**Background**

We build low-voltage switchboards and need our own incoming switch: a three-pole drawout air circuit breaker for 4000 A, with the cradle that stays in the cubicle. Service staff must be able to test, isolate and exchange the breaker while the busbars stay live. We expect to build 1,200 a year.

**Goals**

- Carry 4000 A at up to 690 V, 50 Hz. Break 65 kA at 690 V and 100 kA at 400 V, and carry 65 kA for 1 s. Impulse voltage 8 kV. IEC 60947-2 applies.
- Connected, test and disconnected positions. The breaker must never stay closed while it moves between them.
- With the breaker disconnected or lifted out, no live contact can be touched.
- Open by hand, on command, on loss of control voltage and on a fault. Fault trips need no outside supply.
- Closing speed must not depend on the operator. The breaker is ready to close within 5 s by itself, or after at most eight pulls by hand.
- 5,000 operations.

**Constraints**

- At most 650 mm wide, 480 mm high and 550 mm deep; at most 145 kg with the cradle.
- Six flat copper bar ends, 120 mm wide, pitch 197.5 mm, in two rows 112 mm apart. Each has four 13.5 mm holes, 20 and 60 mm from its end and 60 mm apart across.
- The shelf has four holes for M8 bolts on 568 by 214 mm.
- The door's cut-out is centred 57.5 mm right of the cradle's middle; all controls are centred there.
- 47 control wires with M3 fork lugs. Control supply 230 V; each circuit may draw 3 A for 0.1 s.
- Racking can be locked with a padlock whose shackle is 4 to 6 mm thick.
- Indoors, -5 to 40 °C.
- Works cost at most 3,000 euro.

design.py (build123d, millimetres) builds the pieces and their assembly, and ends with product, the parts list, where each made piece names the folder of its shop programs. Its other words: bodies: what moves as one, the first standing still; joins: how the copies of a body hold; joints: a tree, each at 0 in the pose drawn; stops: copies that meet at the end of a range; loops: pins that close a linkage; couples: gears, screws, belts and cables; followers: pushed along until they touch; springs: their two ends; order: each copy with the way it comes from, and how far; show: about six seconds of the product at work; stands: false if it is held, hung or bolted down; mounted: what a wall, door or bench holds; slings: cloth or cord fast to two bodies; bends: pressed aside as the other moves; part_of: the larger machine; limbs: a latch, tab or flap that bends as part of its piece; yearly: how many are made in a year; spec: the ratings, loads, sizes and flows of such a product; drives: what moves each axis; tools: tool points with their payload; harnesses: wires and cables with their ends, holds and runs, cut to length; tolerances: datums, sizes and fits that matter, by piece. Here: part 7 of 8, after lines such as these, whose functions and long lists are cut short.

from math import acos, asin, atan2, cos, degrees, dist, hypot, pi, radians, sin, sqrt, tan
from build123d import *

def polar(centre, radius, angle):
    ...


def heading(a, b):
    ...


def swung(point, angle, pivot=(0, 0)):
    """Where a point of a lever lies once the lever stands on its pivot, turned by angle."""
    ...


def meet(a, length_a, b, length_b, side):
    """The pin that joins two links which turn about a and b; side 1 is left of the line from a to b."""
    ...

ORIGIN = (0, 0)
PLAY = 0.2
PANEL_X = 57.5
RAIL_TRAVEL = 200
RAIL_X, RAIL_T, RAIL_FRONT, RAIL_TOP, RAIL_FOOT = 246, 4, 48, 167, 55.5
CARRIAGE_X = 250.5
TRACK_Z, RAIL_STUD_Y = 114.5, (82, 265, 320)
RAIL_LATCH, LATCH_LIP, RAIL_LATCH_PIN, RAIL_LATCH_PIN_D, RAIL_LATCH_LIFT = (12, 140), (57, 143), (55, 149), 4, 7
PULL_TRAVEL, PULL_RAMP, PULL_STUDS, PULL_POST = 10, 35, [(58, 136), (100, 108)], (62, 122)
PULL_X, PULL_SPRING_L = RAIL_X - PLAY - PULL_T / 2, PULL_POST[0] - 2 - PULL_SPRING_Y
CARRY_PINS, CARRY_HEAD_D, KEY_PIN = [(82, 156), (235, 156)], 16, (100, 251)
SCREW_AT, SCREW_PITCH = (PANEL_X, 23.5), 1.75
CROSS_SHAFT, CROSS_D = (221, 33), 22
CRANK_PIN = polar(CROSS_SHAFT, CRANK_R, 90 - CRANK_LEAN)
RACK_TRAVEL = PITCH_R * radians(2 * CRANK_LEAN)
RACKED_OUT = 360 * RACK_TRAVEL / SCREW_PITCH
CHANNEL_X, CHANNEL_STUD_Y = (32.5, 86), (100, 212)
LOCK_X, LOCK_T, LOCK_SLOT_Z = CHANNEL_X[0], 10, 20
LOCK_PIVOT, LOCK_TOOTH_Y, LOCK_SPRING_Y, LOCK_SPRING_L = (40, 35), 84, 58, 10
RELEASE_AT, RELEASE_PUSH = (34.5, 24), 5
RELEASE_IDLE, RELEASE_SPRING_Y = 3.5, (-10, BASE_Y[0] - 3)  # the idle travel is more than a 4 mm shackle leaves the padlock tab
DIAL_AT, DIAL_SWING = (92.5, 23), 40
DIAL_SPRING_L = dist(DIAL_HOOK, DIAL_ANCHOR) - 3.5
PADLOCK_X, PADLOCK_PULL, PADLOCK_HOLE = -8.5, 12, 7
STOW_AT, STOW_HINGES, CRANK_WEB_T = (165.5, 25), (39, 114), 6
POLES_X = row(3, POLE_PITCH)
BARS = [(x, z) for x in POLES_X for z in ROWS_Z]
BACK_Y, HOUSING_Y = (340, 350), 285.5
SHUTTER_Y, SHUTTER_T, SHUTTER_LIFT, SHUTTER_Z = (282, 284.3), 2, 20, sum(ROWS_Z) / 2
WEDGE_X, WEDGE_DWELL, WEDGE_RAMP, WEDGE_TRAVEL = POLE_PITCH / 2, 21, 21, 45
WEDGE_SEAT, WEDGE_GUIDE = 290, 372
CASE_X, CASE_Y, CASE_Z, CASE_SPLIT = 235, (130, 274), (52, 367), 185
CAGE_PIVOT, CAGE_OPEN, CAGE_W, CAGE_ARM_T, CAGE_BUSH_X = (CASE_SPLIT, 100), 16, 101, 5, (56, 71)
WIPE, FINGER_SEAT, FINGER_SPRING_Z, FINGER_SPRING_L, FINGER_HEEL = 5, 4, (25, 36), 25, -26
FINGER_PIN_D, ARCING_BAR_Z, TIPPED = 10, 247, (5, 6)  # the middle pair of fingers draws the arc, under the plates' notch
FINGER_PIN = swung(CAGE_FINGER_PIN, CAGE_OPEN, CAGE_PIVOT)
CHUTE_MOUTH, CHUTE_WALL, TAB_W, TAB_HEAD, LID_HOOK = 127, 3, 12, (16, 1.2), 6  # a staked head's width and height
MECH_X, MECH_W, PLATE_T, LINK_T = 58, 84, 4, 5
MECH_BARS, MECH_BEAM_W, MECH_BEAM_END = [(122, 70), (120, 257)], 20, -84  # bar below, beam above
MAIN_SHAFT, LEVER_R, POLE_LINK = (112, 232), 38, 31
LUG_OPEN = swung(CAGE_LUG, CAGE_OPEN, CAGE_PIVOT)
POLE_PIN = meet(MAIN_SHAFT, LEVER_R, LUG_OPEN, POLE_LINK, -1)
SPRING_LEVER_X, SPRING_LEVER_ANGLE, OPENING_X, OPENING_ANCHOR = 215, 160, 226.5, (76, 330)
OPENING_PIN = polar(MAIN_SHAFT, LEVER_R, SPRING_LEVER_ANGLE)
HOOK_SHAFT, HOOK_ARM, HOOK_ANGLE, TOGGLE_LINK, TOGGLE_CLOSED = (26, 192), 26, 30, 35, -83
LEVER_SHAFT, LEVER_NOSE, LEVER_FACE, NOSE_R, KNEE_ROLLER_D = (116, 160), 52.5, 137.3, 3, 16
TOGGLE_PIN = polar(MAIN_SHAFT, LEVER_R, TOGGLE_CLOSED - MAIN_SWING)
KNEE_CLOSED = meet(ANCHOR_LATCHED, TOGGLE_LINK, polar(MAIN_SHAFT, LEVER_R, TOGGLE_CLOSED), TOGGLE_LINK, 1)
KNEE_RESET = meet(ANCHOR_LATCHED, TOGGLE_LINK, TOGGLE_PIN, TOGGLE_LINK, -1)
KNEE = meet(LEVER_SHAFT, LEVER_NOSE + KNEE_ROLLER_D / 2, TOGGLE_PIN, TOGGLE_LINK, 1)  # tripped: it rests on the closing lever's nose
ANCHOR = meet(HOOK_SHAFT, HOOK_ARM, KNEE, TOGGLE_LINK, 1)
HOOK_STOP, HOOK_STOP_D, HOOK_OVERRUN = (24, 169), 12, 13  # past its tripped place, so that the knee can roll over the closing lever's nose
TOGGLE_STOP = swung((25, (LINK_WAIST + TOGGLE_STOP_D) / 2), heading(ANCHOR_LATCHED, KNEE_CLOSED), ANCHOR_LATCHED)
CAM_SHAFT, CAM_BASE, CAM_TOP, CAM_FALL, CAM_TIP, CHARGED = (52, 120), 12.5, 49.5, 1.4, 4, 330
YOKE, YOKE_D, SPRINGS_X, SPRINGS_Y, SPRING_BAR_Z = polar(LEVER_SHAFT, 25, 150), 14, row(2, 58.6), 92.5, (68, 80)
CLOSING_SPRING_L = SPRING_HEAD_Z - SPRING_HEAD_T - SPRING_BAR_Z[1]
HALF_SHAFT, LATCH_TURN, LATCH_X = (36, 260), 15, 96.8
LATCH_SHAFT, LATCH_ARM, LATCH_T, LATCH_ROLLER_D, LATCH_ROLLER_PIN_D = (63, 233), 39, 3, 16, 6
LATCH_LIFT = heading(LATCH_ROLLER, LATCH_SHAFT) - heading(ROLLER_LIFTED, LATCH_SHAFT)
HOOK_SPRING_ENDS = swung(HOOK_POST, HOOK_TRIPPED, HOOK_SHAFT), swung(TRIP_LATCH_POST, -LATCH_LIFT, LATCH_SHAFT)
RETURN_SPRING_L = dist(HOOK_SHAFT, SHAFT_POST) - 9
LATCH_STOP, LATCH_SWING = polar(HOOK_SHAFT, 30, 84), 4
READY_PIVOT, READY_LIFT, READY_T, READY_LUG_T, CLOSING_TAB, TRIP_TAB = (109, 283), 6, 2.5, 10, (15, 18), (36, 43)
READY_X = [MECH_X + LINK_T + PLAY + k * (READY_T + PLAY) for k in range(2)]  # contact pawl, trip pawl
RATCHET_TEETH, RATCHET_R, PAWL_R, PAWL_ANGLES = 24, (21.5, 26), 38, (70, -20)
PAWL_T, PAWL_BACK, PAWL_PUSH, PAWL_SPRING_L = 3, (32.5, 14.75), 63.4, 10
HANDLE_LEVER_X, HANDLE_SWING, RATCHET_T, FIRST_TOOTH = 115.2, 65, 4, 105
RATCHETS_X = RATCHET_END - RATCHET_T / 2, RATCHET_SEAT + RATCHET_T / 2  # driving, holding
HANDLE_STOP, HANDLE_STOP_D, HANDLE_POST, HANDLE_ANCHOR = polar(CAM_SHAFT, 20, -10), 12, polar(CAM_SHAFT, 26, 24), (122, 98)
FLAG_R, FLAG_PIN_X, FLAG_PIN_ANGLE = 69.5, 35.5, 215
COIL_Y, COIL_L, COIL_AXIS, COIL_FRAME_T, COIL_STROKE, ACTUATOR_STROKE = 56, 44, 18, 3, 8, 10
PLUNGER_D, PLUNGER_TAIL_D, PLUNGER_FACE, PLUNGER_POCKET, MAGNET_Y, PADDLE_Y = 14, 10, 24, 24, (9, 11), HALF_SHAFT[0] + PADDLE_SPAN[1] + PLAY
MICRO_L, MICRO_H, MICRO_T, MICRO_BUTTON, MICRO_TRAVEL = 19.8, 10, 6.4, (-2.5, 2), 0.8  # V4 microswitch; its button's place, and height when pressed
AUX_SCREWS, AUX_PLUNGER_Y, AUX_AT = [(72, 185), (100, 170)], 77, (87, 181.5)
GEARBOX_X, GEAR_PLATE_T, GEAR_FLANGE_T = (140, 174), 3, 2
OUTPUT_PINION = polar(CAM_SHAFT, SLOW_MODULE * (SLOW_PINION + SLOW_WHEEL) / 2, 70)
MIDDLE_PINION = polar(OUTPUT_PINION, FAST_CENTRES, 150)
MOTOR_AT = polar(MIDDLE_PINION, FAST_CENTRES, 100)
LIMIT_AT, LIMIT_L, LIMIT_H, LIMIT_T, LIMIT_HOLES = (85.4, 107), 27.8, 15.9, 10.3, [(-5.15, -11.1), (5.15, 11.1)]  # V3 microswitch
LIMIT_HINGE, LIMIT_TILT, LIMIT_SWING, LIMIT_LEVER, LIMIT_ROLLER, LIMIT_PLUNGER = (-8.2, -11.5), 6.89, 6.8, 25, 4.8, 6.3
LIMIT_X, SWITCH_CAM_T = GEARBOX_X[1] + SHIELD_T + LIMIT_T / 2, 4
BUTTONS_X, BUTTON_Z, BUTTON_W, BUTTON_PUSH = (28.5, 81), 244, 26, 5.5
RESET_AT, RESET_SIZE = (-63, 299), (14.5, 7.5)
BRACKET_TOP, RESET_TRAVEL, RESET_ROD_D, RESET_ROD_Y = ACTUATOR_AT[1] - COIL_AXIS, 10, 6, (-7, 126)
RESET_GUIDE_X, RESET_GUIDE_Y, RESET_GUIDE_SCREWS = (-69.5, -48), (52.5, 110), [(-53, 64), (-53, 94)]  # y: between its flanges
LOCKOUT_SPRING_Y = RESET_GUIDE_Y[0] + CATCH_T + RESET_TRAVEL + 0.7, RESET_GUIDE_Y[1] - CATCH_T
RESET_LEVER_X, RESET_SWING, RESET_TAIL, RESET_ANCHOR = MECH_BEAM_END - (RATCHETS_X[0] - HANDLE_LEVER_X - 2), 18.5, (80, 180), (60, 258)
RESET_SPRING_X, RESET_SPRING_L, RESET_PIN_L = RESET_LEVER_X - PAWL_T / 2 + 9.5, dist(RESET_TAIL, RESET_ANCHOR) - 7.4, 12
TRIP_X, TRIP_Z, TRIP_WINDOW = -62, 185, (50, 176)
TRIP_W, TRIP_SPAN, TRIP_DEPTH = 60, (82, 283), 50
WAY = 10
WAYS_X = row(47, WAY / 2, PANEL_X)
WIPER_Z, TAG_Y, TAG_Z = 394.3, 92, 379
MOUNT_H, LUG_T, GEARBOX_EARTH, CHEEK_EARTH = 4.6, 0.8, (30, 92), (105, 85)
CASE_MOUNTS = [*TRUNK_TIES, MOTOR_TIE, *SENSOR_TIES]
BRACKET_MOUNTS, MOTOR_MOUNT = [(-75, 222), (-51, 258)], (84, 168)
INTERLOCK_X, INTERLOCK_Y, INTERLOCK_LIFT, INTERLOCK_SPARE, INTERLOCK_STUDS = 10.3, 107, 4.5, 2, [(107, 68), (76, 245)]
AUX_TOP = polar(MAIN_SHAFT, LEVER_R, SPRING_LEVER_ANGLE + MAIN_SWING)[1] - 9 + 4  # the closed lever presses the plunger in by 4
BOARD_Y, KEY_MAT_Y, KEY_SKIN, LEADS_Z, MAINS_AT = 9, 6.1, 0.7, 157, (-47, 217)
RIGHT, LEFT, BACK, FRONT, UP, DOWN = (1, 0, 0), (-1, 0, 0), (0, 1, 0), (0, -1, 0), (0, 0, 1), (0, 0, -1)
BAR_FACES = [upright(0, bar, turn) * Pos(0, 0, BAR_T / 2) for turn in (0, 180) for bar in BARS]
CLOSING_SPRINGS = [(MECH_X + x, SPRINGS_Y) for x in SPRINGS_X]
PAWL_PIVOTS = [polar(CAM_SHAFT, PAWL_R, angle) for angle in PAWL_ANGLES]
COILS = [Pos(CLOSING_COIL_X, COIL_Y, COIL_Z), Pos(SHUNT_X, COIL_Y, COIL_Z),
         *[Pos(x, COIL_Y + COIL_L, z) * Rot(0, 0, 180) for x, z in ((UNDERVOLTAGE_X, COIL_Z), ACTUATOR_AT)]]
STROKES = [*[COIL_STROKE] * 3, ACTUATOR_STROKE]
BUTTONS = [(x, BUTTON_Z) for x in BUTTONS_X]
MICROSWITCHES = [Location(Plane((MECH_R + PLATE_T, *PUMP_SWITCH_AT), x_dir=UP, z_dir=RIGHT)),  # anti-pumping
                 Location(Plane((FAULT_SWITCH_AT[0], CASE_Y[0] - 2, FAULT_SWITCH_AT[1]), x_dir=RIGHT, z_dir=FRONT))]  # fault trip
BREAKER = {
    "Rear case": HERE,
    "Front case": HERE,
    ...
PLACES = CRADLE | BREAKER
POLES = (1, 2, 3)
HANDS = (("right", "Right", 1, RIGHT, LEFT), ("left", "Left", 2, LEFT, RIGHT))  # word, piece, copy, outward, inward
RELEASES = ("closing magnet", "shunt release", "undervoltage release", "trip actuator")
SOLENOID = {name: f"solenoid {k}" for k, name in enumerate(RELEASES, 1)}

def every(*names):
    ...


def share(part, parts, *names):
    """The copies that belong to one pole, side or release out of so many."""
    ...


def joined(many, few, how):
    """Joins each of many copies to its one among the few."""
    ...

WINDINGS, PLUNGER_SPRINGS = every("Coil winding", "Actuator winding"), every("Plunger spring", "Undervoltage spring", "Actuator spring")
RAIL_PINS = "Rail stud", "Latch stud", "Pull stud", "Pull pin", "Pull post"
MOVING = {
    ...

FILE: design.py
    **{f"cage {k}": share(k, 3, "Cage block", "Cage arm", "Cage screw", "Cage pivot", "Finger pin", "Contact spring") for k in POLES},
    **{f"fingers {k}": share(k, 3, "Finger", "Moving pad", "Arcing tip", "Spring shield", "Braid") for k in POLES},
    **{f"pole link {k}": [*share(k, 3, "Pole link"), *[f"Link {part}-{n}" for part in ("pin", "clip") for n in (k, k + 3)]] for k in POLES},
    "cam shaft": every("Cam shaft", "Cam", "Stop tooth", "Closing buffer", "Drive ratchet", "Ratchet", "Ratchet clip", "Drive hub", "Switch cam",
                       "Freewheel", "Output wheel"),  # as when the motor drives; the wheel stands still while handle or springs turn the shaft
    "output pinion": ["Output pinion-1", "Reduction wheel-2"],
    "middle pinion": ["Middle pinion-1", "Reduction wheel-1"],
    "motor shaft": every("Motor shaft", "Motor pinion"),
    "limit switch": every("Limit switch lever"),
    "closing lever": every("Closing lever", "Lever shaft", "Roller pin", "Cam roller", "Needle bearing", "Lever flag pin", "Spring yoke"),  # the roller turns on its pin
    **{f"spring rod {k}": share(k, 2, "Spring rod", "Closing spring", "Spring clip") for k in (1, 2)},
    "hook": ["Hook-1", "Shaft post-4"],
    "trip latch": [*every("Trip latch", "Latch cheek", "Latch shaft", "Latch roller", "Latch roller pin"), "Spring post-1"],  # the roller turns on its pin
    "front link": every("Front toggle link", "Anchor pin", "Knee pin", "Knee roller", "Knee clip"),  # the rollers turn on their pin
    "rear link": ["Rear toggle link-1", "Link pin-7", "Link clip-7"],
    "closing latch": ["Closing latch-1", "Spring post-2"],
    "trip shaft": ["Trip shaft-1", "Trip paddle-1", "Paddle screw-1", "Paddle screw-2", "Shaft post-1", "Shaft post-3"],
    "closing shaft": ["Closing shaft-1", "Closing paddle-1", "Paddle screw-3", "Shaft post-2"],
    "handle": [*every("Handle lever", "Handle", "Handle screw", "Drive pawl stud"), "Spring post-3", "Pawl spring-1", "Pawl clip-1"],
    "drive pawl": ["Pawl-1"],
    "holding pawl": ["Pawl-2"],
    "contact pawl": every("Contact pawl"),
    "trip pawl": every("Trip pawl"),
    "interlock": every("Interlock slide", "Interlock roller", "Interlock axle"),  # the roller turns on its axle
    "contact flag": every("Contact flag"),
    "spring flag": every("Spring flag"),
    "auxiliary plunger": every("Auxiliary plunger"),
    "anti-pumping switch": ["Microswitch button-1"],
    "fault switch": ["Microswitch button-2"],
    **{name: share(k, 4, "Plunger", "Plunger rod", "Plunger clip") + ["Rod collar-1"] * (k == 4) for k, name in enumerate(RELEASES, 1)},
    "reset lever": ["Reset lever-1", "Spring post-5"],
    "reset button": [*every("Reset button", "Reset rod", "Lockout clip"), "Rod collar-2"],
    "open button": ["Open button-1", "Button clip-1"],
    "close button": ["Close button-1", "Button clip-2"],
}
BODIES = {"cradle": every("Base"), "breaker": [c for c in every(*BREAKER) if not any(c in body for body in MOVING.values())], **MOVING}

# Machine screws without a spring washer go in with threadlocker; latches, pivots, gears, the interlock's studs and roller and the racking screw are greased.
JOINS = [
    *joined(every("Grip"), every("Right side plate", "Left side plate"), "snap"),
    *joined(every("Leaf stop"), every("Right side plate", "Left side plate"), "press"),
    *joined(every("Latch keeper"), every("Right side plate", "Left side plate"), "weld"),
    *[join for name in RAIL_PINS for join in joined(every(name), every("Rail"), "stake" if name == "Latch stud" else "press")],
    *joined(every("Latch pin"), every("Rail latch"), "press"),
    *joined(every("Rack", "Notch bar"), every("Index channel"), "weld"),  # welds are MIG fillets unless noted
    *joined(every("Buttress"), every("Base"), "weld"),
    *joined(every("Guide stud", "Foot nut", "Fascia nut"), every("Base"), "press"),
    *joined(every("Beam nut", "Terminal block nut"), every("Top beam"), "press"),
    *joined(every("Hood nut", "Barrier stud"), every("Arc hood"), "press"),
    *[join for k, name in enumerate(("Bridge", "Sill"), 1) for join in joined(every(f"{name} nut") + share(k, 2, "Cover nut"), every(name), "press")],
    *joined(every("Trip case nut"), every("Trip bracket"), "press"),
    ["Lock pin-1", "Bearing block-1", "press"],
    ["Collar pin-1", "Racking screw-1", "press"],
    *joined(every("Sector gear", "Crank arm"), every("Cross shaft"), "weld"),
    *joined(every("Crank pin"), every("Crank arm"), "weld"),  # at the tail, ground flush
    *joined(every("Crank hinge pin"), every("Crank grip", "Crank shank"), "press"),
    ["Dial-1", "Dial rod-1", "glue"],  # once the pointer is set to its mark
    ["Interlock cam-1", "Drive cover-1", "weld"],  # from below
    ["Interlock axle-1", "Interlock slide-1", "press"],
    *joined(every("Cluster spring"), every("Cluster bracket"), "weld"),  # spot welded along the spine
    *joined(every("Shutter stud"), every("Contact housing"), "glue"),
    *[[shoe, plate, "glue"] for shoe, plate in zip(every("Shutter shoe"), every("Front shutter", "Rear shutter"))],
    ["Wedge pin-1", "Shutter wedge-1", "press"],
    *joined(every("Lower terminal strip", "Upper terminal strip"), every("Terminal block"), "press"),
    *joined(every("Wiper"), every("Lower terminal strip", "Upper terminal strip"), "solder"),
    ["Wiper shroud-1", "Terminal block-1", "glue"],
    *joined(every("Connector post"), every("Bridge"), "weld"),
    *joined(every("Connector blade"), every("Connector"), "snap"),
    *joined(every("Warning label", "Terminal marker", "Connector marker", "Rating label", "Wiring label", "Frame label"),
            every("Fascia", "Terminal block", "Connector", "Front cover", "Front cover", "Left panel"), "glue"),
    *[join for name in ("Fixed pad", "Arc runner") for join in joined(every(name), every("Pole bar")[1::2], "solder")],  # contacts are silver-brazed
    *joined(every("Arcing bar"), every("Arc runner"), "solder"),
    *joined(every("Moving pad"), every("Finger"), "solder"),
    *joined(every("Arcing tip"), [share(k, 3, "Finger")[n] for k in POLES for n in TIPPED], "solder"),
    *joined(every("Finger"), every("Spring shield"), "glue"),  # its legs are self-adhesive
    *joined(every("Braid"), every("Pole bar")[::2], "weld"),  # resistance welded
    *joined(every("Finger"), every("Braid"), "weld"),
    *joined(every("Buffer"), every("Front case"), "glue"),
    *joined(every("Cage arm"), every("Cage pivot"), "press"),
    *joined(every("Cage arm"), every("Finger pin"), "press"),
    *[join for name in ("Transformer core", "Transformer potting") for join in joined(every("Transformer winding"), every(name), "glue")],  # varnish
    *[join for name in ("Sensor former", "Transformer winding", "Transformer cup") for join in joined(every("Sensor winding"), every(name), "glue")],
    *joined(every("Transformer potting"), every("Transformer cup"), "glue"),
    *[[plate, cheek, "stake"] for k in POLES for plate in share(k, 3, "Arc plate", "Chute screen") for cheek in share(k, 3, "Chute cheek")],
    *joined(every("Chute cheek"), every("Chute lid"), "glue"),
    *[join for name in ("Key pin", "Cheek post", "Main bush") for join in joined(every(name), every("Cheek"), "press")],
    *[join for name in ("Carrying pin", "Headed carrying pin") for join in joined(every(name), every("Cheek"), "weld")],
    *joined(every("Main lever"), every("Main shaft"), "weld"),
    *joined(every("Lever post", "Reset pin"), every("Main lever")[-3:], "press"),
    ["Flag pin-1", "Main shaft-1", "press"],
    *joined([*every("Hook shaft", "Hook stop", "Toggle stop", "Anchor rod", "Interlock stud"), "Cam bush-2"], every("Left mechanism plate"), "press"),
    *joined([*every("Anchor rod", "Latch stop", "Holding pawl post", "Motor pillar"), "Spring post-4", "Cam bush-1"], every("Right mechanism plate"), "press"),
    ["Handle stop-1", "Right mechanism plate-1", "weld"],
    ["Mechanism beam-1", "Left mechanism plate-1", "weld"],
    ["Reset stud-1", "Mechanism beam-1", "press"],
    ["Spring post-5", "Reset lever-1", "press"],
    ["Dial post-1", "Base-1", "press"],
    ["Pawl lug-1", "Coil shelf-1", "weld"],
    *joined(every("Cam", "Stop tooth"), every("Cam shaft"), "weld"),
    *joined(every("Closing buffer"), every("Cam shaft"), "glue"),
    *[[lever, pin, "press"] for lever in every("Closing lever") for pin in every("Lever shaft", "Roller pin", "Spring yoke")],
    *[[link, pin, "press"] for link in every("Front toggle link") for pin in every("Anchor pin", "Knee pin")],
    ["Lever flag pin-1", "Closing lever-2", "press"],
    *joined(every("Needle bearing"), every("Cam roller"), "press"),
    *joined(every("Spring post")[:3], every("Trip latch", "Closing latch", "Handle lever"), "press"),
    *[[plate, pin, "press"] for plate in every("Trip latch", "Latch cheek") for pin in every("Latch shaft", "Latch roller pin")],
    *joined(every("Shaft post"), every("Trip shaft", "Closing shaft", "Trip shaft", "Hook"), "press"),
    ["Drive pawl stud-1", "Handle lever-1", "press"],
    *[join for name in ("Hub bush", "Pinion bush") for join in joined(every(name), every("Inner gearbox plate", "Outer gearbox plate"), "press")],
    *joined(every("Gearbox post"), every("Inner gearbox plate"), "press"),
    *joined(every("Freewheel", "Switch cam"), every("Drive hub"), "press"),
    *joined(every("Motor pinion", "Reduction wheel", "Output wheel"), every("Motor shaft", "Middle pinion", "Output pinion", "Freewheel"), "press"),
    *joined(every("Coil pole", "Actuator pole"), every("Coil frame"), "stake"),
    *joined(WINDINGS, every("Bobbin"), "glue"),
    *joined(every("Holding winding"), every("Coil winding")[1:], "glue"),
    *joined(every("Actuator pole", "Pole shoe"), every("Actuator magnet"), "glue"),
    *joined(every("Plunger rod"), every("Plunger"), "press"),
    *joined(every("Rod collar"), ["Plunger rod-4", "Reset rod-1"], "press"),
    ["Reset button-1", "Reset rod-1", "glue"],
    ["Light guide-1", "Trip face-1", "glue"],
    ["Display-1", "Trip board-1", "solder"],
    *joined(every("Tie mount"), ["Front case-1"] * len(CASE_MOUNTS) + ["Trip bracket-1"] * len(BRACKET_MOUNTS) + ["Outer gearbox plate-1"], "glue"),
]


def hinge(body, on, x, point, span=None, **more):
    """A hinge along x, named for the body that it moves."""
    return {"name": body, "type": "hinge", "on": on, "moves": body, "at": [x, *point], "axis": RIGHT, **({"range": span} if span else {}), **more}


def slide(body, on, at, axis, span=None, **more):
    return {"name": body, "type": "slide", "on": on, "moves": body, "at": at, "axis": axis, **({"range": span} if span else {}), **more}


def depth(point, y):
    return [point[0], y, point[1]]


def toggle(knee):
    """The angles of hook and knee that bring the toggle's knee to this place."""
    anchor, pin = meet(HOOK_SHAFT, HOOK_ARM, knee, TOGGLE_LINK, 1), meet(MAIN_SHAFT, LEVER_R, knee, TOGGLE_LINK, 1)
    bend = heading(knee, pin) - heading(anchor, knee) - heading(KNEE, TOGGLE_PIN) + heading(ANCHOR, KNEE)
    return {"hook": round(heading(HOOK_SHAFT, anchor) - heading(HOOK_SHAFT, ANCHOR), 2), "knee": round(bend, 2)}


def when_ready(body):
    """The springs are fired only when all is ready, and the reset lever frees the trip actuator only in a closed breaker."""
    return {"after": READY} if body in ("closing magnet", "close button") else {"after": ARMED} if body == "trip actuator" else {}


RESET, CLOSED = toggle(KNEE_RESET), toggle(KNEE_CLOSED)
NOSE_TIP = polar(LEVER_SHAFT, LEVER_NOSE - NOSE_R, LEVER_FACE + degrees(asin(NOSE_R / (LEVER_NOSE - NOSE_R))))
KNEE_PASS = KNEE_ROLLER_D / 2 + 0.7
COLLAPSE = [*[toggle(polar(NOSE_TIP, NOSE_R + KNEE_PASS, angle)) for angle in (80, 100, 120, 140)],  # the knee's way over a discharged closing lever
            *[toggle(polar(LEVER_SHAFT, LEVER_NOSE + KNEE_PASS, angle)) for angle in (146, 151, 155)]]
OVERRUN_KNEE = -25
LATCHED = {"trip shaft": -LATCH_TURN, SOLENOID["undervoltage release"]: COIL_STROKE}
READY = {"cam shaft": CHARGED, **RESET, **LATCHED}
ARMED = {"cam shaft": CHARGED, **CLOSED}
FIRED = {SOLENOID["trip actuator"]: ACTUATOR_STROKE}
WITHDRAWN = {"release button": RELEASE_PUSH, "racking screw": RACKED_OUT}
UNLATCHED = {**WITHDRAWN, "right pull": PULL_TRAVEL, "left pull": PULL_TRAVEL}
CRANK_OUT = 230

JOINTS = [
    hinge("racking screw", "cradle", SCREW_AT[0], (40, SCREW_AT[1]), [0, RACKED_OUT], axis=FRONT, after={"release button": RELEASE_PUSH}),
    slide("rack", "cradle", [PANEL_X, CHANNEL_STUD_Y[0], 4.5], BACK, [0, RACK_TRAVEL]),
    hinge("cross shaft", "cradle", 0, CROSS_SHAFT),
    slide("release button", "cradle", depth(RELEASE_AT, 0), BACK, [0, RELEASE_PUSH], holds_by="hand"),
    hinge("lock pawl", "cradle", LOCK_X, LOCK_PIVOT, [0, 8]),
    slide("padlock tab", "cradle", [PADLOCK_X, 0, 22], FRONT, [0, PADLOCK_PULL]),
    hinge("dial", "cradle", DIAL_AT[0], (40, DIAL_AT[1]), [0, 2 * DIAL_SWING], axis=BACK),
    slide("crank grip", "cradle", depth(STOW_AT, 0), FRONT, [0, CRANK_OUT], comes_out=True),
    hinge("crank web", "crank grip", STOW_AT[0], (STOW_HINGES[0], STOW_AT[1]), [-90, 0], axis=UP, after={"crank grip": CRANK_OUT}),
    hinge("crank shank", "crank web", STOW_AT[0], (STOW_HINGES[1], STOW_AT[1]), [0, 90], axis=UP, after={"crank grip": CRANK_OUT}),
    slide("shutter wedge", "cradle", [WEDGE_X, BACK_Y[1], SHUTTER_Z], FRONT, [0, WEDGE_TRAVEL]),
    slide("front shutter", "cradle", [0, SHUTTER_Y[0], SHUTTER_Z], UP, [0, SHUTTER_LIFT]),
    slide("rear shutter", "cradle", [0, SHUTTER_Y[1], SHUTTER_Z], DOWN, [0, SHUTTER_LIFT]),
    *[slide(f"{hand} carriage", "cradle", [out[0] * CARRIAGE_X, 100, RAIL_FOOT], FRONT) for hand, _, _, out, _ in HANDS],
    slide("right rail", "right carriage", [CARRIAGE_X, RAIL_STUD_Y[1], TRACK_Z], FRONT, [0, RAIL_TRAVEL], after=UNLATCHED),
    slide("left rail", "left carriage", [-CARRIAGE_X, RAIL_STUD_Y[1], TRACK_Z], FRONT),
    *[slide(f"{hand} pull", f"{hand} rail", [out[0] * PULL_X, *PULL_STUDS[0]], FRONT, [0, PULL_TRAVEL], after=WITHDRAWN) for hand, _, _, out, _ in HANDS],
    *[hinge(f"{hand} latch", f"{hand} rail", out[0] * (CARRIAGE_X + RAIL_T / 2), RAIL_LATCH, [0, RAIL_LATCH_LIFT]) for hand, _, _, out, _ in HANDS],
    slide("breaker", "right rail", [RAIL_X + 2, *CARRY_PINS[0]], UP, [0, 120], comes_out=True, lifts_off=True, after={**UNLATCHED, "right rail": RAIL_TRAVEL}),
    hinge("cam shaft", "breaker", MECH_X, CAM_SHAFT, after={**LATCHED, "close button": BUTTON_PUSH, **CLOSED}),
    *[hinge(name, "breaker", GEARBOX_X[1], point) for name, point in (("output pinion", OUTPUT_PINION), ("middle pinion", MIDDLE_PINION), ("motor shaft", MOTOR_AT))],
    hinge("limit switch", "breaker", LIMIT_X, swung(LIMIT_HINGE, 0, LIMIT_AT), [-LIMIT_SWING, 0]),
    hinge("handle", "breaker", HANDLE_LEVER_X, CAM_SHAFT, [0, HANDLE_SWING]),
    hinge("drive pawl", "handle", RATCHETS_X[0], PAWL_PIVOTS[0], [-14, 0]),
    hinge("holding pawl", "breaker", RATCHETS_X[1], PAWL_PIVOTS[1], [-14, 0]),
    hinge("closing lever", "breaker", MECH_X, LEVER_SHAFT, [0, 37]),
    *[slide(f"spring rod {k}", "breaker", [*point, sum(SPRING_BAR_Z) / 2], DOWN, [0, 16]) for k, point in enumerate(CLOSING_SPRINGS, 1)],
    hinge("closing latch", "breaker", LATCH_X, HOOK_SHAFT, [0, LATCH_SWING]),
    hinge("closing shaft", "breaker", BUTTONS_X[1], HALF_SHAFT, [0, LATCH_TURN]),
    hinge("trip shaft", "breaker", BUTTONS_X[0], HALF_SHAFT, [-LATCH_TURN, 0], after={"cam shaft": CHARGED, **RESET, SOLENOID["undervoltage release"]: COIL_STROKE}),
    hinge("hook", "breaker", MECH_X, HOOK_SHAFT, [RESET["hook"], HOOK_OVERRUN], after={"cam shaft": CHARGED, "knee": OVERRUN_KNEE}),
    hinge("trip latch", "breaker", MECH_X, LATCH_SHAFT, [0, LATCH_LIFT]),
    hinge("front link", "hook", MECH_X, ANCHOR),
    hinge("rear link", "front link", MECH_X, KNEE, [CLOSED["knee"], RESET["knee"]], name="knee", after={"cam shaft": CHARGED, "hook": RESET["hook"]}),
    hinge("main shaft", "breaker", 0, MAIN_SHAFT),
    *[hinge(f"pole link {k}", "main shaft", x, POLE_PIN) for k, x in zip(POLES, POLES_X)],
    *[hinge(f"cage {k}", "breaker", x, CAGE_PIVOT) for k, x in zip(POLES, POLES_X)],
    *[hinge(f"fingers {k}", f"cage {k}", x, FINGER_PIN, [0, WIPE + 2]) for k, x in zip(POLES, POLES_X)],

    hinge("contact flag", "breaker", BUTTONS_X[0], TOGGLE_STOP, [-18, 0]),
    hinge("spring flag", "breaker", BUTTONS_X[1], TOGGLE_STOP, [-18, 0]),
    hinge("contact pawl", "breaker", READY_X[0], READY_PIVOT, [0, READY_LIFT]),
    hinge("trip pawl", "breaker", READY_X[1], READY_PIVOT, [-READY_LIFT, 0]),
    slide("interlock", "breaker", [INTERLOCK_X, *INTERLOCK_STUDS[0]], UP, [0, INTERLOCK_LIFT + INTERLOCK_SPARE]),
    slide("auxiliary plunger", "breaker", [-SPRING_LEVER_X, AUX_PLUNGER_Y, AUX_TOP - 15], DOWN, [0, 5]),
    *[slide(name, "breaker", list((switch * Pos(0, -4, MICRO_T / 2)).position), way, [0, MICRO_TRAVEL])
      for name, switch, way in zip(("anti-pumping switch", "fault switch"), MICROSWITCHES, (FRONT, UP))],
    *[slide(body, "breaker", list((coil * Pos(0, COIL_L / 2, 0)).position), way, [0, stroke], name=SOLENOID[body], **when_ready(body))
      for body, coil, way, stroke in zip(RELEASES, COILS, (FRONT, FRONT, BACK, FRONT), STROKES)],
    *[slide(name, "breaker", depth(point, 9), BACK, [0, BUTTON_PUSH], **when_ready(name)) for name, point in zip(("open button", "close button"), BUTTONS)],
    hinge("reset lever", "breaker", RESET_LEVER_X, MECH_BARS[1], [0, RESET_SWING + 1.5]),
    slide("reset button", "breaker", depth(RESET_AT, RESET_GUIDE_Y[0]), FRONT, [0, RESET_TRAVEL], after={**ARMED, **FIRED}),
]

STOPS = [{"joint": joint, "at": at, "between": between} for joint, ends, between in [
    ("rack", (0, RACK_TRAVEL), ["Carriage-1", "Stop sleeve-1"]),
    ("right rail", (RAIL_TRAVEL,), ["Rail-1", "Rail roller-1"]),
    ("handle", (0, HANDLE_SWING), ["Handle lever-1", "Handle stop-1"]),
    ("closing lever", (0,), ["Closing lever-1", "Closing buffer-1"]),
    ("hook", (HOOK_OVERRUN,), ["Hook-1", "Hook stop-1"]),
    *[(f"{hand} pull", (at,), [f"{name} pull-1", stud]) for hand, name, k, *_ in HANDS for at, stud in zip((PULL_TRAVEL, 0), share(k, 2, "Pull stud"))],
    *[(f"{name.lower()} button", (BUTTON_PUSH,), [f"{name} button-1", "Front cover-1"]) for name in ("Open", "Close")],
] for at in ends]

LOOPS = [
    *[{"between": [f"{hand} carriage", "cross shaft"], "type": "slot", "at": [out[0] * (CARRIAGE_X + 2), *CRANK_PIN], "axis": RIGHT, "along": UP} for hand, _, _, out, _ in HANDS],
    {"between": ["left rail", "breaker"], "type": "slot", "at": [-RAIL_X - 2, *CARRY_PINS[0]], "axis": RIGHT, "along": UP},
    {"between": ["rear link", "main shaft"], "at": [MECH_X, *TOGGLE_PIN], "axis": RIGHT},
    *[{"between": [f"pole link {k}", f"cage {k}"], "at": [x, *LUG_OPEN], "axis": RIGHT} for k, x in zip(POLES, POLES_X)],
]

FOLLOWERS = [{"joint": joint, "between": between, "toward": toward} for joint, between, toward in [
    ("lock pawl", ["Lock pawl-1", "Release button-1"], -1),
    ("dial", ["Dial rod-1", "Index channel-1"], -1),
    *[(f"{hand} latch", [f"Latch pin-{k}", f"{name} pull-1"], -1) for hand, name, k, *_ in HANDS],
    ("shutter wedge", ["Shutter wedge-1", "Rear case-1"], 1),
    ("front shutter", ["Shutter shoe-1", "Shutter wedge-1"], -1),
    ("rear shutter", ["Shutter shoe-2", "Shutter wedge-1"], 1),
    ("interlock", ["Interlock roller-1", "Interlock cam-1"], -1),
    ("drive pawl", ["Pawl-1", "Drive ratchet-1"], 1),
    ("holding pawl", ["Pawl-2", "Ratchet-1"], 1),
    ("closing lever", ["Cam roller-1", "Cam-1"], -1),
    ("limit switch", ["Limit switch lever-1", "Switch cam-1"], 1),
    *[(f"spring rod {k}", [f"Spring rod-{k}", "Spring yoke-1"], -1) for k in (1, 2)],
    ("spring flag", ["Spring flag-1", "Lever flag pin-1"], 1),
    ("closing shaft", ["Closing paddle-1", "Close button-1", "Plunger rod-1"], -1),
    ("closing latch", ["Closing latch-1", "Stop tooth-1"], -1),
    ("trip latch", ["Latch roller-1", "Hook-1"], 1),
    ("reset lever", ["Reset lever-1", "Reset pin-1", "Rod collar-1"], -1),
    ("reset catch", ["reset catch", "Plunger-4", "Reset rod-1"], -1),
    ("contact pawl", ["Contact pawl-1", "Main lever-4", "Closing paddle-1"], 1),
    ("trip pawl", ["Trip pawl-1", "Trip paddle-1", "Closing paddle-1"], 1),
    ("contact flag", ["Contact flag-1", "Flag pin-1"], 1),
    ("auxiliary plunger", ["Auxiliary plunger-1", "Main lever-7"], -1),
    ("anti-pumping switch", ["Microswitch button-1", "Closing paddle-1"], 1),
    ("fault switch", ["Microswitch button-2", "Reset rod-1"], 1),
    *[(f"fingers {k}", [share(k, 3, name)[0] for name in ("Moving pad", "Fixed pad")], -1) for k in POLES],
]]


def spring(copy, body, start, other, end):
    return {"copy": copy, "from": [body, list(start)], "to": [other, list(end)]}


def coil_spring(copy, length, body, other):
    """A spring that stands with its foot on one body and its other end on another."""
    name, _, number = copy.rpartition("-")
    place = PLACES[name][int(number) - 1]
    return spring(copy, body, place.position, other, (place * Pos(0, 0, length)).position)


SPRINGS = [
    coil_spring("Lock spring-1", LOCK_SPRING_L, "lock pawl", "cradle"),
    coil_spring("Dial spring-1", DIAL_SPRING_L, "dial", "cradle"),
    coil_spring("Release spring-1", RELEASE_SPRING_Y[1] - RELEASE_SPRING_Y[0], "release button", "padlock tab"),
    *[coil_spring(f"Pull spring-{k}", PULL_SPRING_L, f"{hand} pull", f"{hand} rail") for hand, _, k, *_ in HANDS],
    coil_spring("Wedge spring-1", BACK_Y[0] - WEDGE_SEAT, "cradle", "shutter wedge"),
    *[coil_spring(copy, FINGER_SPRING_L, f"fingers {k}", f"cage {k}") for k in POLES for copy in share(k, 3, "Contact spring")],
    *[coil_spring(copy, dist(OPENING_PIN, OPENING_ANCHOR) - 8, "main shaft", "breaker") for copy in every("Opening spring")],
    *[coil_spring(f"Closing spring-{k}", CLOSING_SPRING_L, "breaker", f"spring rod {k}") for k in (1, 2)],
    *[coil_spring(copy, RETURN_SPRING_L, body, "breaker") for copy, body in zip(every("Return spring"), ("closing latch", "trip shaft", "closing shaft"))],
    coil_spring("Hook spring-1", dist(*HOOK_SPRING_ENDS) - 4, "hook", "trip latch"),
    coil_spring("Reset spring-1", RESET_SPRING_L, "reset lever", "breaker"),
    coil_spring("Lockout spring-1", LOCKOUT_SPRING_Y[1] - LOCKOUT_SPRING_Y[0], "reset button", "breaker"),
    coil_spring("Pawl spring-1", PAWL_SPRING_L, "drive pawl", "handle"),
    coil_spring("Pawl spring-2", PAWL_SPRING_L, "holding pawl", "breaker"),
    coil_spring("Handle spring-1", dist(HANDLE_POST, HANDLE_ANCHOR) - 4, "handle", "breaker"),
    *[coil_spring(copy, PLUNGER_POCKET + COIL_STROKE, "breaker", body) for copy, body in zip(PLUNGER_SPRINGS[:3], RELEASES)],
    coil_spring("Actuator spring-1", PLUNGER_POCKET, "breaker", "trip actuator"),
    *[coil_spring(copy, 10.5, "breaker", body) for copy, body in zip(every("Button spring"), ("open button", "close button"))],
]


# Order of assembly
def put(what, way=None, travel=40, **more):
    return {"put": what, **({"from": way, "travel": travel} if way else {}), **more}


def lead(what, *moves):
    """Led in by several straight moves (way, length), listed from its place outward."""
    return {"put": what, "path": [[length * v for v in way] for way, length in moves]}


def group(name, *inner):
    return {"group": name, "steps": list(inner)}


def from_sides(*names, travel=40, outside=True):
    return [put(share(k, 2, *names), out if outside else inward, travel) for _, _, k, out, inward in HANDS]


def cluster_steps(k):
    of = lambda name: share(k, len(BAR_FACES), name)
    off, onto = (UP, DOWN) if k <= len(BARS) else (DOWN, UP)
    return [lead(of("Bridge blade"), (off, 3), (FRONT, 60)), group(f"cluster {k}", put(of("Cluster bracket")), put(of("Cluster spring"), onto)),
            lead([f"@cluster {k}"], (off, 3), (FRONT, 60))]


def pole_steps(k):
    of = lambda *names: share(k, 3, *names)
    lower_bar, upper_bar = of("Pole bar")
    return [
        group(f"fixed contact {k}", put([upper_bar]), put(of("Fixed pad"), FRONT), put(of("Arc runner"), FRONT), put(of("Arcing bar"), FRONT)),
        put([f"@fixed contact {k}"], FRONT, 130),
        group(f"fingers {k}", put([lower_bar]), put(of("Braid"), FRONT), put(of("Finger"), UP), put(of("Moving pad", "Arcing tip"), BACK, 120),
              put(of("Spring shield"), [0, *polar(ORIGIN, -1, CAGE_OPEN)])),
        group(f"cage {k}", put(of("Cage block")), put(of("Contact spring"), [0, *polar(ORIGIN, 1, CAGE_OPEN)])),
        group(f"moving contact {k}", put([f"@fingers {k}"]), put(of("Finger pin"), RIGHT, 125), put([f"@cage {k}"], [0, *polar(ORIGIN, -1, CAGE_OPEN)], 60),
              put(of("Cage arm")[:1], RIGHT), put(of("Cage pivot"), LEFT, 140), put(of("Cage arm")[1:], LEFT),
              put(of("Cage screw")[:2] + of("Cage bush")[:1], RIGHT), put(of("Cage screw")[2:] + of("Cage bush")[1:], LEFT),
              put(of("Pole link"), FRONT), put([f"Link pin-{k}"], LEFT, 80), put([f"Link clip-{k}"], FRONT, 50)),
        put([f"@moving contact {k}"], FRONT, 130),
        put(of("Bar screw"), BACK, 80),
        group(f"sensor {k}", put(of("Sensor former")), put(of("Sensor winding"), in_place="wound")),
        group(f"transformer {k}", put(of("Transformer core")), put(of("Transformer winding"), in_place="wound"), put([f"@sensor {k}"], FRONT),
              put(of("Transformer cup"), FRONT), put(of("Transformer potting"), in_place="poured")),
        put([f"@transformer {k}"], BACK, 60),
        put(of("Transformer screw"), BACK, 60),
    ]


def chute_steps(k):
    of = lambda *names: share(k, 3, *names)
    return [group(f"chute {k}", put(of("Chute cheek")[1:]), put(of("Arc plate", "Chute screen"), RIGHT), put(of("Chute cheek")[:1], RIGHT),
                  lead(of("Chute lid"), (BACK, LID_HOOK), (UP, 20))),
            put([f"@chute {k}"], UP, 150)]


def release_steps(k):
    of = lambda *names: share(k, 4, *names)
    pole_end, tail_end = (FRONT, BACK) if k < 3 else (BACK, FRONT)
    inside = share(k, 3, "Coil pole") if k < 4 else every("Actuator pole", "Actuator magnet", "Pole shoe")
    core = [put([copy], tail_end, 50) for copy in (*inside, PLUNGER_SPRINGS[k - 1])]
    windings = [WINDINGS[k - 1], *[f"Holding winding-{k - 1}"] * (k in (2, 3))]
    return [group(f"coil {k}", put(of("Bobbin")), *[put([winding], in_place="wound") for winding in windings]),
            group(f"plunger {k}", put(of("Plunger")), put(of("Plunger rod"), pole_end)),
            group(RELEASES[k - 1], put(of("Coil frame")), put([f"@coil {k}"], UP), *core, put([f"@plunger {k}"], tail_end, 70), put(of("Plunger clip"), UP),
                  *[put(["Rod collar-1"], pole_end)] * (k == 4)),
            lead([f"@{RELEASES[k - 1]}"], *([(UP, 110)] if k < 4 else [(UP, 32), (FRONT, 20), (UP, 80)])),
            *[put(share(k, 3, name), UP, 110) for name in ("Board pillar", "Release board") if k < 4], put(of("Coil screw"), UP, 110)]


CRADLE_ORDER = [
    put(every("Base")), put(every("Buttress"), UP), *from_sides("Foot nut", outside=False), put(every("Fascia nut"), BACK),
    group("rack", put(every("Index channel")), put(every("Rack", "Notch bar"), UP), put(every("Racking nut"), UP), *from_sides("Nut screw")),
    put(["@rack"], UP, 60), put(every("Guide stud", "Bearing block"), UP, 60), put(every("Block screw"), FRONT),
    lead(every("Lock pawl"), ((0, 0.2, 1), 4), (UP, 50)), put(every("Lock pin"), LEFT),
    put(every("Thrust collar"), UP), put(every("Racking screw"), FRONT, 160), put(every("Collar pin"), UP),
    lead(every("Dial rod"), (BACK, 41), (UP, 50)) | {"turn": {"at": depth(DIAL_AT, 0), "axis": BACK, "angle": 130}},
    put(["Dial-1", "Dial post-1"], FRONT), put(every("Dial spring"), DOWN), put(every("Lock spring"), UP),
    group("drive cover", put(every("Drive cover")), put(every("Interlock cam"), UP)),
    put(["@drive cover"], UP, 60), put(every("Drive cover screw"), UP),
    group("cross shaft", put(every("Cross shaft")), put(["Sector gear-1"], LEFT, 330), put(["Sector gear-2"], RIGHT, 220), *from_sides("Crank arm"),
          *from_sides("Crank pin", outside=False)),
    put(["@cross shaft"], UP, 60), put(every("Fork cap"), UP), put(every("Fork screw"), UP),
    *[step for hand, name, k, out, inward in HANDS for step in (
        group(f"{hand} side", put(every(f"{name} side plate")), put([f"Latch keeper-{k}"], inward)), put([f"@{hand} side"], out), put(every(f"{name} foot"), out))],
    *from_sides("Foot screw"), *from_sides("Grip"), *from_sides("Earth bolt", "Leaf stop"),
    put(every("Right earth leaf"), LEFT), put(every("Left earth leaf"), RIGHT),
    *from_sides("Stop sleeve", "Key block", "Earth nut", outside=False), *from_sides("Side screw", "Leaf screw"), *from_sides("Leaf nut", outside=False),
    *from_sides("Carriage", outside=False),
    *[lead([guide], (way, 4), (inward, 40)) for _, name, k, _, inward in HANDS for guide, way in ((f"Upper guide-{k}", UP), (f"{name} lower guide-1", DOWN))],
    *from_sides("Guide screw"),
    group("rear contacts", put(every("Rear housing")), put(every("Terminal brace"), BACK), put(every("Brace screw"), BACK),
          put(every("Middle terminal", "Outer terminal"), BACK, 80),
          put(every("Terminal washer"), FRONT, 50), put(every("Terminal bolt"), FRONT, 50),
          *[step for k in range(1, len(BAR_FACES) + 1) for step in cluster_steps(k)],
          *[lead(share(k, 2, "Bracket screw"), (out, 10), (FRONT, 60)) for _, _, k, out, _ in HANDS],
          put(every("Contact housing"), FRONT, 70), put(every("Back screw"), BACK, 140),
          put(every("Wedge spring"), FRONT, 70), put(every("Shutter wedge"), FRONT, 150), lead(every("Wedge pin"), (RIGHT, 12), (BACK, 60)),
          *[group(f"{name.lower()} shutter", put([f"{name} shutter-1"]), lead([f"Shutter shoe-{k}"], (DOWN, 4), (FRONT, 10))) for k, name in enumerate(("Front", "Rear"), 1)],
          lead(["@rear shutter"], ((0, -1, 0.25), 1.5), (LEFT, 8.5), (FRONT, 30)), put(["@front shutter"], FRONT), put(every("Shutter stud"), FRONT)),
    put(["@rear contacts"], BACK, 80), put(every("Ear bolt"), FRONT, 45), put(every("Ear nut"), BACK), *from_sides("Housing screw"),
    *[group(f"way {k}", put([strip]), put([wiper], UP if "Lower" in strip else DOWN))
      for k, (strip, wiper) in enumerate(zip(every("Lower terminal strip", "Upper terminal strip"), every("Wiper")))],
    group("terminal block", put(every("Terminal block")), *[put([f"@way {k}"], DOWN) for k in range(len(WAYS_X))],
          put(every("Wiper shroud"), DOWN), put(every("Terminal screw", "Terminal marker"), FRONT)),
    group("top beam", put(every("Top beam")), *from_sides("Beam nut", outside=False), put(every("Terminal block nut"), BACK),
          put(every("Connector guide"), DOWN, 50), put(every("Connector guide screw"), UP), put(["@terminal block"], FRONT), put(every("Terminal block screw"), FRONT)),
    group("arc hood", put(every("Arc hood")), *from_sides("Hood nut", outside=False),
          put(every("Barrier stud"), UP), put(every("Gas barrier"), DOWN), put(every("Barrier nut"), DOWN, 60)),
    put(["@top beam"], UP, 60), put(["@arc hood"], UP, 100), *from_sides("Top screw"),
    put(every("Padlock tab"), FRONT, 50), *[put(every(name), FRONT, 70) for name in ("Release spring", "Release button", "Fascia")],
    put(every("Fascia screw", "Warning label"), FRONT, 70),
    group("crank", put(every("Crank web")), put(every("Crank grip"), FRONT), put(every("Crank shank"), BACK), put(every("Crank hinge pin"), UP)),
    put(["@crank"], FRONT, 240),
]

MECHANISM_ORDER = [
    put(every("Left mechanism plate")), put(every("Mechanism beam"), UP),
    put([*every("Hook shaft", "Hook stop", "Anchor rod", "Trip shaft"), "Cam bush-2"], RIGHT),
    group("interlock", put(every("Interlock slide")), put(every("Interlock roller"), LEFT), put(every("Interlock axle"), LEFT)),
    put(["@interlock"], LEFT), put(every("Interlock stud"), LEFT),
    put(["Shaft post-1", "Shaft post-3"], BACK, 20), put(["Return spring-2"], FRONT, 60),
    group("toggle stop", put(every("Toggle stop")), put(every("Contact flag"), LEFT)), put(["@toggle stop"], RIGHT, 100),
    group("trip latch", put(every("Latch shaft")), put(every("Trip latch"), LEFT, 50), put(["Spring post-1"], LEFT),
          *[put(every(name), RIGHT, 50) for name in ("Latch roller pin", "Latch roller", "Latch cheek")]),
    put(["@trip latch"], RIGHT, 100, turn={"at": [MECH_X, *LATCH_SHAFT], "axis": RIGHT, "angle": LATCH_LIFT + 2}),
    group("toggle", put(every("Knee pin")),
          *[put([copy], RIGHT) for copy in ("Knee roller-2", "Front toggle link-2", "Rear toggle link-1", "Front toggle link-1", "Knee roller-1")],
          put(every("Knee clip"), FRONT), put(every("Hook"), FRONT, 60), put(["Anchor pin-1", "Shaft post-4"], LEFT)),
    put(["@toggle"], RIGHT, 80), put(every("Hook spring"), [0, *polar(ORIGIN, 1, 150)], 60),
    group("cam shaft", put(every("Cam shaft")), put(every("Cam"), LEFT, 70), put(every("Stop tooth"), RIGHT, 90)), put(["@cam shaft"], RIGHT, 110),
    group("cam roller", put(every("Cam roller")), *from_sides("Needle bearing")),
    group("closing springs", put(every("Lever shaft")), put(["Closing lever-1"], LEFT), put(every("Roller pin"), RIGHT), put(["@cam roller"], RIGHT),
          put(["Closing lever-2"], RIGHT), put(every("Spring yoke", "Lever flag pin"), RIGHT, 90),
          *[put(every(name), DOWN, 110) for name in ("Spring rod", "Closing spring", "Spring bar")], lead(every("Spring clip"), (LEFT, 15), (DOWN, 20))),
    lead(["@closing springs"], (RIGHT, 4.2), ((0, 1, -0.55), 80)),
    put(every("Mechanism bar"), RIGHT, 90), put(every("Plate screw")[2:], LEFT),
    *[put(every(name), RIGHT, 50) for name in ("Hook spacer", "Shaft hanger", "Closing shaft")], put(["Shaft post-2"], BACK, 20), put(["Return spring-3"], FRONT, 60),
    *[put([copy], RIGHT, 50) for copy in ("Spring flag-1", "Closing latch-1", "Spring post-2")],
    group("right plate", put(every("Right mechanism plate")), put(every("Handle stop"), RIGHT), put(["Cam bush-1", "Latch stop-1"], LEFT),
          put([*every("Holding pawl post", "Motor pillar"), "Spring post-4"], RIGHT)),
    put(["@right plate"], RIGHT, 80), put(every("Plate screw")[:2], RIGHT),
    put(every("Closing buffer"), FRONT, 50, turn={"at": [MECH_X, *CAM_SHAFT], "axis": RIGHT, "angle": 180}),
    lead(["Return spring-1"], (UP, 6), (BACK, 21), (UP, 40)),
    put(every("Closing paddle"), FRONT), put(["Paddle screw-3"], [0, *polar(ORIGIN, -1, -LATCH_TURN)]),
    put(share(1, 2, "Microswitch", "Microswitch button"), RIGHT), put(share(1, 2, "Microswitch screw"), RIGHT),
    group("handle", put(every("Handle lever")), put(["Spring post-3"], LEFT), put(every("Drive pawl stud", "Ratchet"), RIGHT), put(every("Drive ratchet"), RIGHT),
          put(["Pawl-1"], RIGHT), put(["Pawl clip-1"], FRONT, 10), put(["Pawl spring-1"], [0, *polar(ORIGIN, 1, PAWL_PUSH + PAWL_ANGLES[0])]),
          put(every("Handle"), RIGHT), put(every("Handle screw"), LEFT)),
    put(["@handle"], RIGHT, 70), put(every("Ratchet clip"), FRONT, 20),
    group("holding pawl", put(["Pawl-2"]), put(["Pawl spring-2"], [0, *polar(ORIGIN, 1, PAWL_PUSH + PAWL_ANGLES[1])])),
    put(["@holding pawl"], RIGHT, 60), put(["Pawl clip-2"], FRONT, 10), put(every("Handle spring"), BACK, 60),
    group("reset lever", put(every("Reset lever")), put(["Spring post-5"], RIGHT)),
    put(every("Reset stud"), LEFT), put(["@reset lever"], LEFT), put(every("Reset clip"), FRONT),
]

GEARBOX_ORDER = [
    put(every("Inner gearbox plate")), put([*share(1, 2, "Hub bush", "Pinion bush"), *every("Gearbox post")], RIGHT),
    group("drive hub", put(every("Drive hub")), put(every("Freewheel"), RIGHT), put(every("Output wheel"), RIGHT)), put(["@drive hub"], RIGHT),
    group("middle pinion", put(every("Middle pinion")), put(["Reduction wheel-1"], LEFT)),
    group("pinions", put(every("Output pinion")), put(["Reduction wheel-2"], RIGHT), put(["@middle pinion"], [0, *polar(ORIGIN, 1, heading(OUTPUT_PINION, MIDDLE_PINION))], 60)),
    put(["@pinions"], RIGHT, 50),
    group("motor", put(every("Charging motor", "Motor shaft")), put(every("Motor pinion"), LEFT)),
    group("outer plate", put(every("Outer gearbox plate")), put(share(2, 2, "Hub bush", "Pinion bush"), LEFT), put(["@motor"], RIGHT), put(every("Motor screw"), LEFT),
          put(every("Switch liner"), RIGHT, 60), put(every("Limit switch", "Limit switch lever"), RIGHT, 60), put([*every("Switch screw"), every("Tie mount")[-1]], RIGHT, 60)),
    put(["@outer plate"], RIGHT), put(every("Gearbox screw", "Switch cam"), RIGHT, 70),
]


def case_mounts(side):
    """The pole case's tie mounts on one side of the trip bracket."""
    return [mount for mount, (x, _) in zip(every("Tie mount"), CASE_MOUNTS) if (x >= TRIP_X) == (side > 0)]


BREAKER_ORDER = [
    put(every("Rear case")), *[step for k in POLES for step in pole_steps(k)],
    group("front case", put(every("Front case")), put(every("Buffer"), BACK, 60)),
    put(["@front case"], FRONT, 100), put(every("Bolt washer"), BACK, 70), put(every("Case bolt"), BACK, 190),
    put(every("Nut washer"), FRONT), put(every("Case nut"), FRONT), put(case_mounts(1), FRONT),
    group("main shaft", put(every("Main shaft")), *[put([f"Main lever-{k}"], LEFT, 310) for k in (5, 2, 8, 1, 7)], *[put([f"Main lever-{k}"], RIGHT, 200) for k in (4, 3, 6)],
          *from_sides("Lever post"), put(every("Flag pin"), [0, *polar(ORIGIN, 1, FLAG_PIN_ANGLE)])),
    put(["@main shaft"], FRONT, 60), lead(every("Link pin")[3:6], (LEFT, 22), (FRONT, 60)), put(every("Link clip")[3:6], FRONT, 60),
    group("mechanism", *MECHANISM_ORDER), put(["@mechanism"], FRONT, 80), put(every("Mechanism bolt"), BACK, 190),
    put(["Link pin-7"], LEFT, 320), put(["Link clip-7"], FRONT, 12), put(every("Reset pin"), LEFT),
    group("motor drive", *GEARBOX_ORDER), put(["@motor drive"], RIGHT, 110), put([*every("Pillar screw"), "Earth screw-1"], RIGHT, 120),
    group("coil shelf", put(every("Coil shelf")), put(every("Pawl lug"), UP)),
    lead(["@coil shelf"], (UP, 42), (FRONT, 150)), put(every("Shelf screw", "Hanger screw"), UP, 120),
    put(every("Trip pawl"), UP, 110), put(every("Contact pawl"), [0, -0.13, 1], 160), lead(every("Lug pin"), (LEFT, 22), (UP, 110)), lead(every("Lug clip"), (FRONT, 20), (UP, 110)),
    group("trip bracket", put(every("Trip bracket")), put(every("Trip case nut") + every("Tie mount")[len(CASE_MOUNTS):-1], BACK, 90),
          put(share(2, 2, "Microswitch", "Microswitch button"), FRONT, 90), put(share(2, 2, "Microswitch screw"), FRONT, 90)),
    put(["@trip bracket"], FRONT, 130), put(every("Trip bracket screw"), FRONT, 60), put(case_mounts(-1), FRONT),
    lead(every("Reset spring"), (RIGHT, 9), (DOWN, 82), (LEFT, 190)), put(every("Trip paddle"), FRONT, 50), put(every("Paddle screw")[:2], FRONT, 50),
    put(every("Trip case"), FRONT, 70), put(every("Trip case screw"), FRONT, 70),
    *[step for k in (1, 2, 3, 4) for step in release_steps(k)],
    group("reset rod", put(every("Reset rod")), put(["Rod collar-2"], FRONT, 60), put(every("Reset button"), FRONT)),
    group("reset button", put(every("Reset guide")), put(every("Reset catch"), UP), put(["Reset screw-3"], FRONT, 10), put(every("Lockout spring"), UP),
          put(["@reset rod"], FRONT, 90), put(every("Lockout clip"), UP)),
    put(["@reset button"], UP, 110), put(every("Reset screw")[:2], UP, 110),
    *[group(f"{hand} cheek", put([f"Cheek-{k}"]), put(share(k, 2, "Carrying pin", "Headed carrying pin", "Key pin", "Main bush"), out), put(share(k, 2, "Cheek post"), inward),
            *[put(share(k, 2, name), out) for name in ("Earth pad", "Pad washer", "Pad screw")],
            *[put(fitted, inward) for fitted in ([["Earth screw-2"]], [every("Auxiliary switch", "Auxiliary plunger"), every("Auxiliary screw")])[k - 1]])
      for hand, _, k, out, inward in HANDS],
    *[put([f"@{hand} cheek"], out, 50) for hand, _, _, out, _ in HANDS], *from_sides("Cheek screw"), put(every("Opening spring"), FRONT, 100),
    group("bridge", put(every("Bridge")), put(every("Connector post"), UP), *from_sides("Bridge nut", outside=False), put(share(1, 2, "Cover nut"), BACK)),
    group("sill", put(every("Sill")), *from_sides("Sill nut", outside=False), put(share(2, 2, "Cover nut"), BACK)),
    put(["@sill"], DOWN), put(["@bridge"], UP), *from_sides("Frame screw"),
    group("connector", put(every("Connector")), put(every("Connector blade"), UP), put(every("Connector marker"), FRONT)),
    put(["@connector"], FRONT, 130), put(every("Connector screw"), FRONT),
    group("trip face", put(every("Trip face")), put(every("Light guide"), BACK)),
    group("trip board", put(every("Trip board")), put(every("Display", "Keypad", "Test key"), FRONT), put(["@trip face"], FRONT),
          put(every("Key cover"), FRONT), put(every("Seal screw"), FRONT)),
    put(["@trip board"], FRONT), put(every("Trip face screw"), FRONT),
    *[step for k in POLES for step in chute_steps(k)], put(every("Lid screw"), UP),
    *[group(f"{hand} rail", put([f"Rail-{k}"]), put(share(k, 2, "Rail stud"), out), put(share(k, 2, "Pull stud")[1:], inward)) for hand, _, k, out, inward in HANDS],
    put(["@right rail"], DOWN, 130), put(["@left rail"], DOWN, 130),
]

ORDER = [
    *CRADLE_ORDER, group("breaker", *BREAKER_ORDER), put(["@breaker"], FRONT, 370),
    *[step for hand, name, k, out, inward in HANDS for step in (
        group(f"{hand} roller", put([f"Roller post-{k}"]), put([f"Rail roller-{k}"], inward), put([f"Roller clip-{k}"], FRONT)),
        put([f"@{hand} roller"], FRONT, 60),
        lead([f"Rail latch-{k}"], (UP, 6), (FRONT, 90)), put([f"Latch stud-{k}"], out, 60),
        put(every(f"{name} pull"), FRONT, 140), put(share(k, 2, "Pull stud")[:1], inward, 12))],
    *from_sides("Roller screw", travel=60),
    *from_sides("Latch pin", "Pull pin", "Pull post", travel=18, outside=False), *from_sides("Pull spring", travel=12, outside=False),
    group("cover", put(every("Front cover")), put(every("Button spring", "Rating label", "Wiring label"), FRONT), put(every("Open button", "Close button"), FRONT),
          lead(every("Button clip"), (UP, 12), (BACK, 60))),
    put(["@cover"], FRONT, 100), put(every("Left panel"), FRONT, 100), put(every("Cover screw", "Frame label"), FRONT, 100),
    put(every("Floor bolt"), UP),
]

# Supplies. Main circuit: 400 or 690 V, 50 Hz, 4000 A, from the upper rear terminals to the lower ones.
# Control: 230 V, 1 A with short pulses of 2.4 A for each release, from the switchboard's fuses through the terminal block and the connector;
# each board has a fuse of its own:
#   1, 2 the 24 V module on the trip unit's board;
#   3, 4, 5 fault-trip signal: make, common and break of the switch under the reset button's rod;
#   27, 28 undervoltage release; 29, 30 shunt release, each through its board (600 VA for 0.1 s to pull in, 3 VA to hold);
#   31, 32 closing magnet, whose board gives one pulse of 0.1 s however long the command stands;
#   34, 35 charging motor (110 VA) behind its limit switch, which signals charged springs on 33, and behind the anti-pumping switch,
#   which keeps it off for as long as the close button is held; 36 to 47 the auxiliary switch's four changeovers; 6 to 26 are spare for options.
# Three iron-cored transformers feed the trip unit's board, three air-cored sensors measure for it, and it pulses the trip actuator at 24 V.
TRANSFORMER_NETS = [net for k in POLES for net in (f"S{k}", f"F{k}", f"DI{k}", "REF")]  # start and finish of the supply winding, then the sensor
TRIP_WINDOW_AT = [TRIP_X, TRIP_DEPTH + 1, LEADS_Z]


def tags(first, count):
    """Wires soldered to the tags of neighbouring ways of the connector."""
    xs = WAYS_X[first - 1:first - 1 + count]
    return {"on": f"Connector blade-{first}", "by": "solder", "at": [sum(xs) / count, TAG_Y, TAG_Z], "out": DOWN, "row": RIGHT, "pitch": WAY / 2}


def tie(point, along, bundle):
    """A cable tie on the mount at this point of the pole case or the trip bracket."""
    stand = MOUNT_H + bundle / 2 + PLAY
    return {"tie": f"Tie mount-{(CASE_MOUNTS + BRACKET_MOUNTS).index(point) + 1}", "along": along,
            "at": depth(point, CASE_Y[0] - stand if point in CASE_MOUNTS else TRIP_DEPTH + 2 + stand)}


def switch_leads(k, out, across):
    at = MICROSWITCHES[k - 1] * Pos(MICRO_L / 2 - MICRO_BUTTON[0], -MICRO_BUTTON[1] - MICRO_H / 2, MICRO_T / 2)
    return {"on": f"Microswitch-{k}", "by": "lead", "at": list(at.position), "out": out, "row": across, "pitch": 3}


def mains_pair(first, end, amps):
    return [[f"W{first + k}>{line}", f"tags.{k + 1}", f"{end}.{k + 1}", f"0.5 mm2 600 V {colour}", amps] for k, (line, colour) in enumerate((("L", "brown"), ("N", "blue")))]
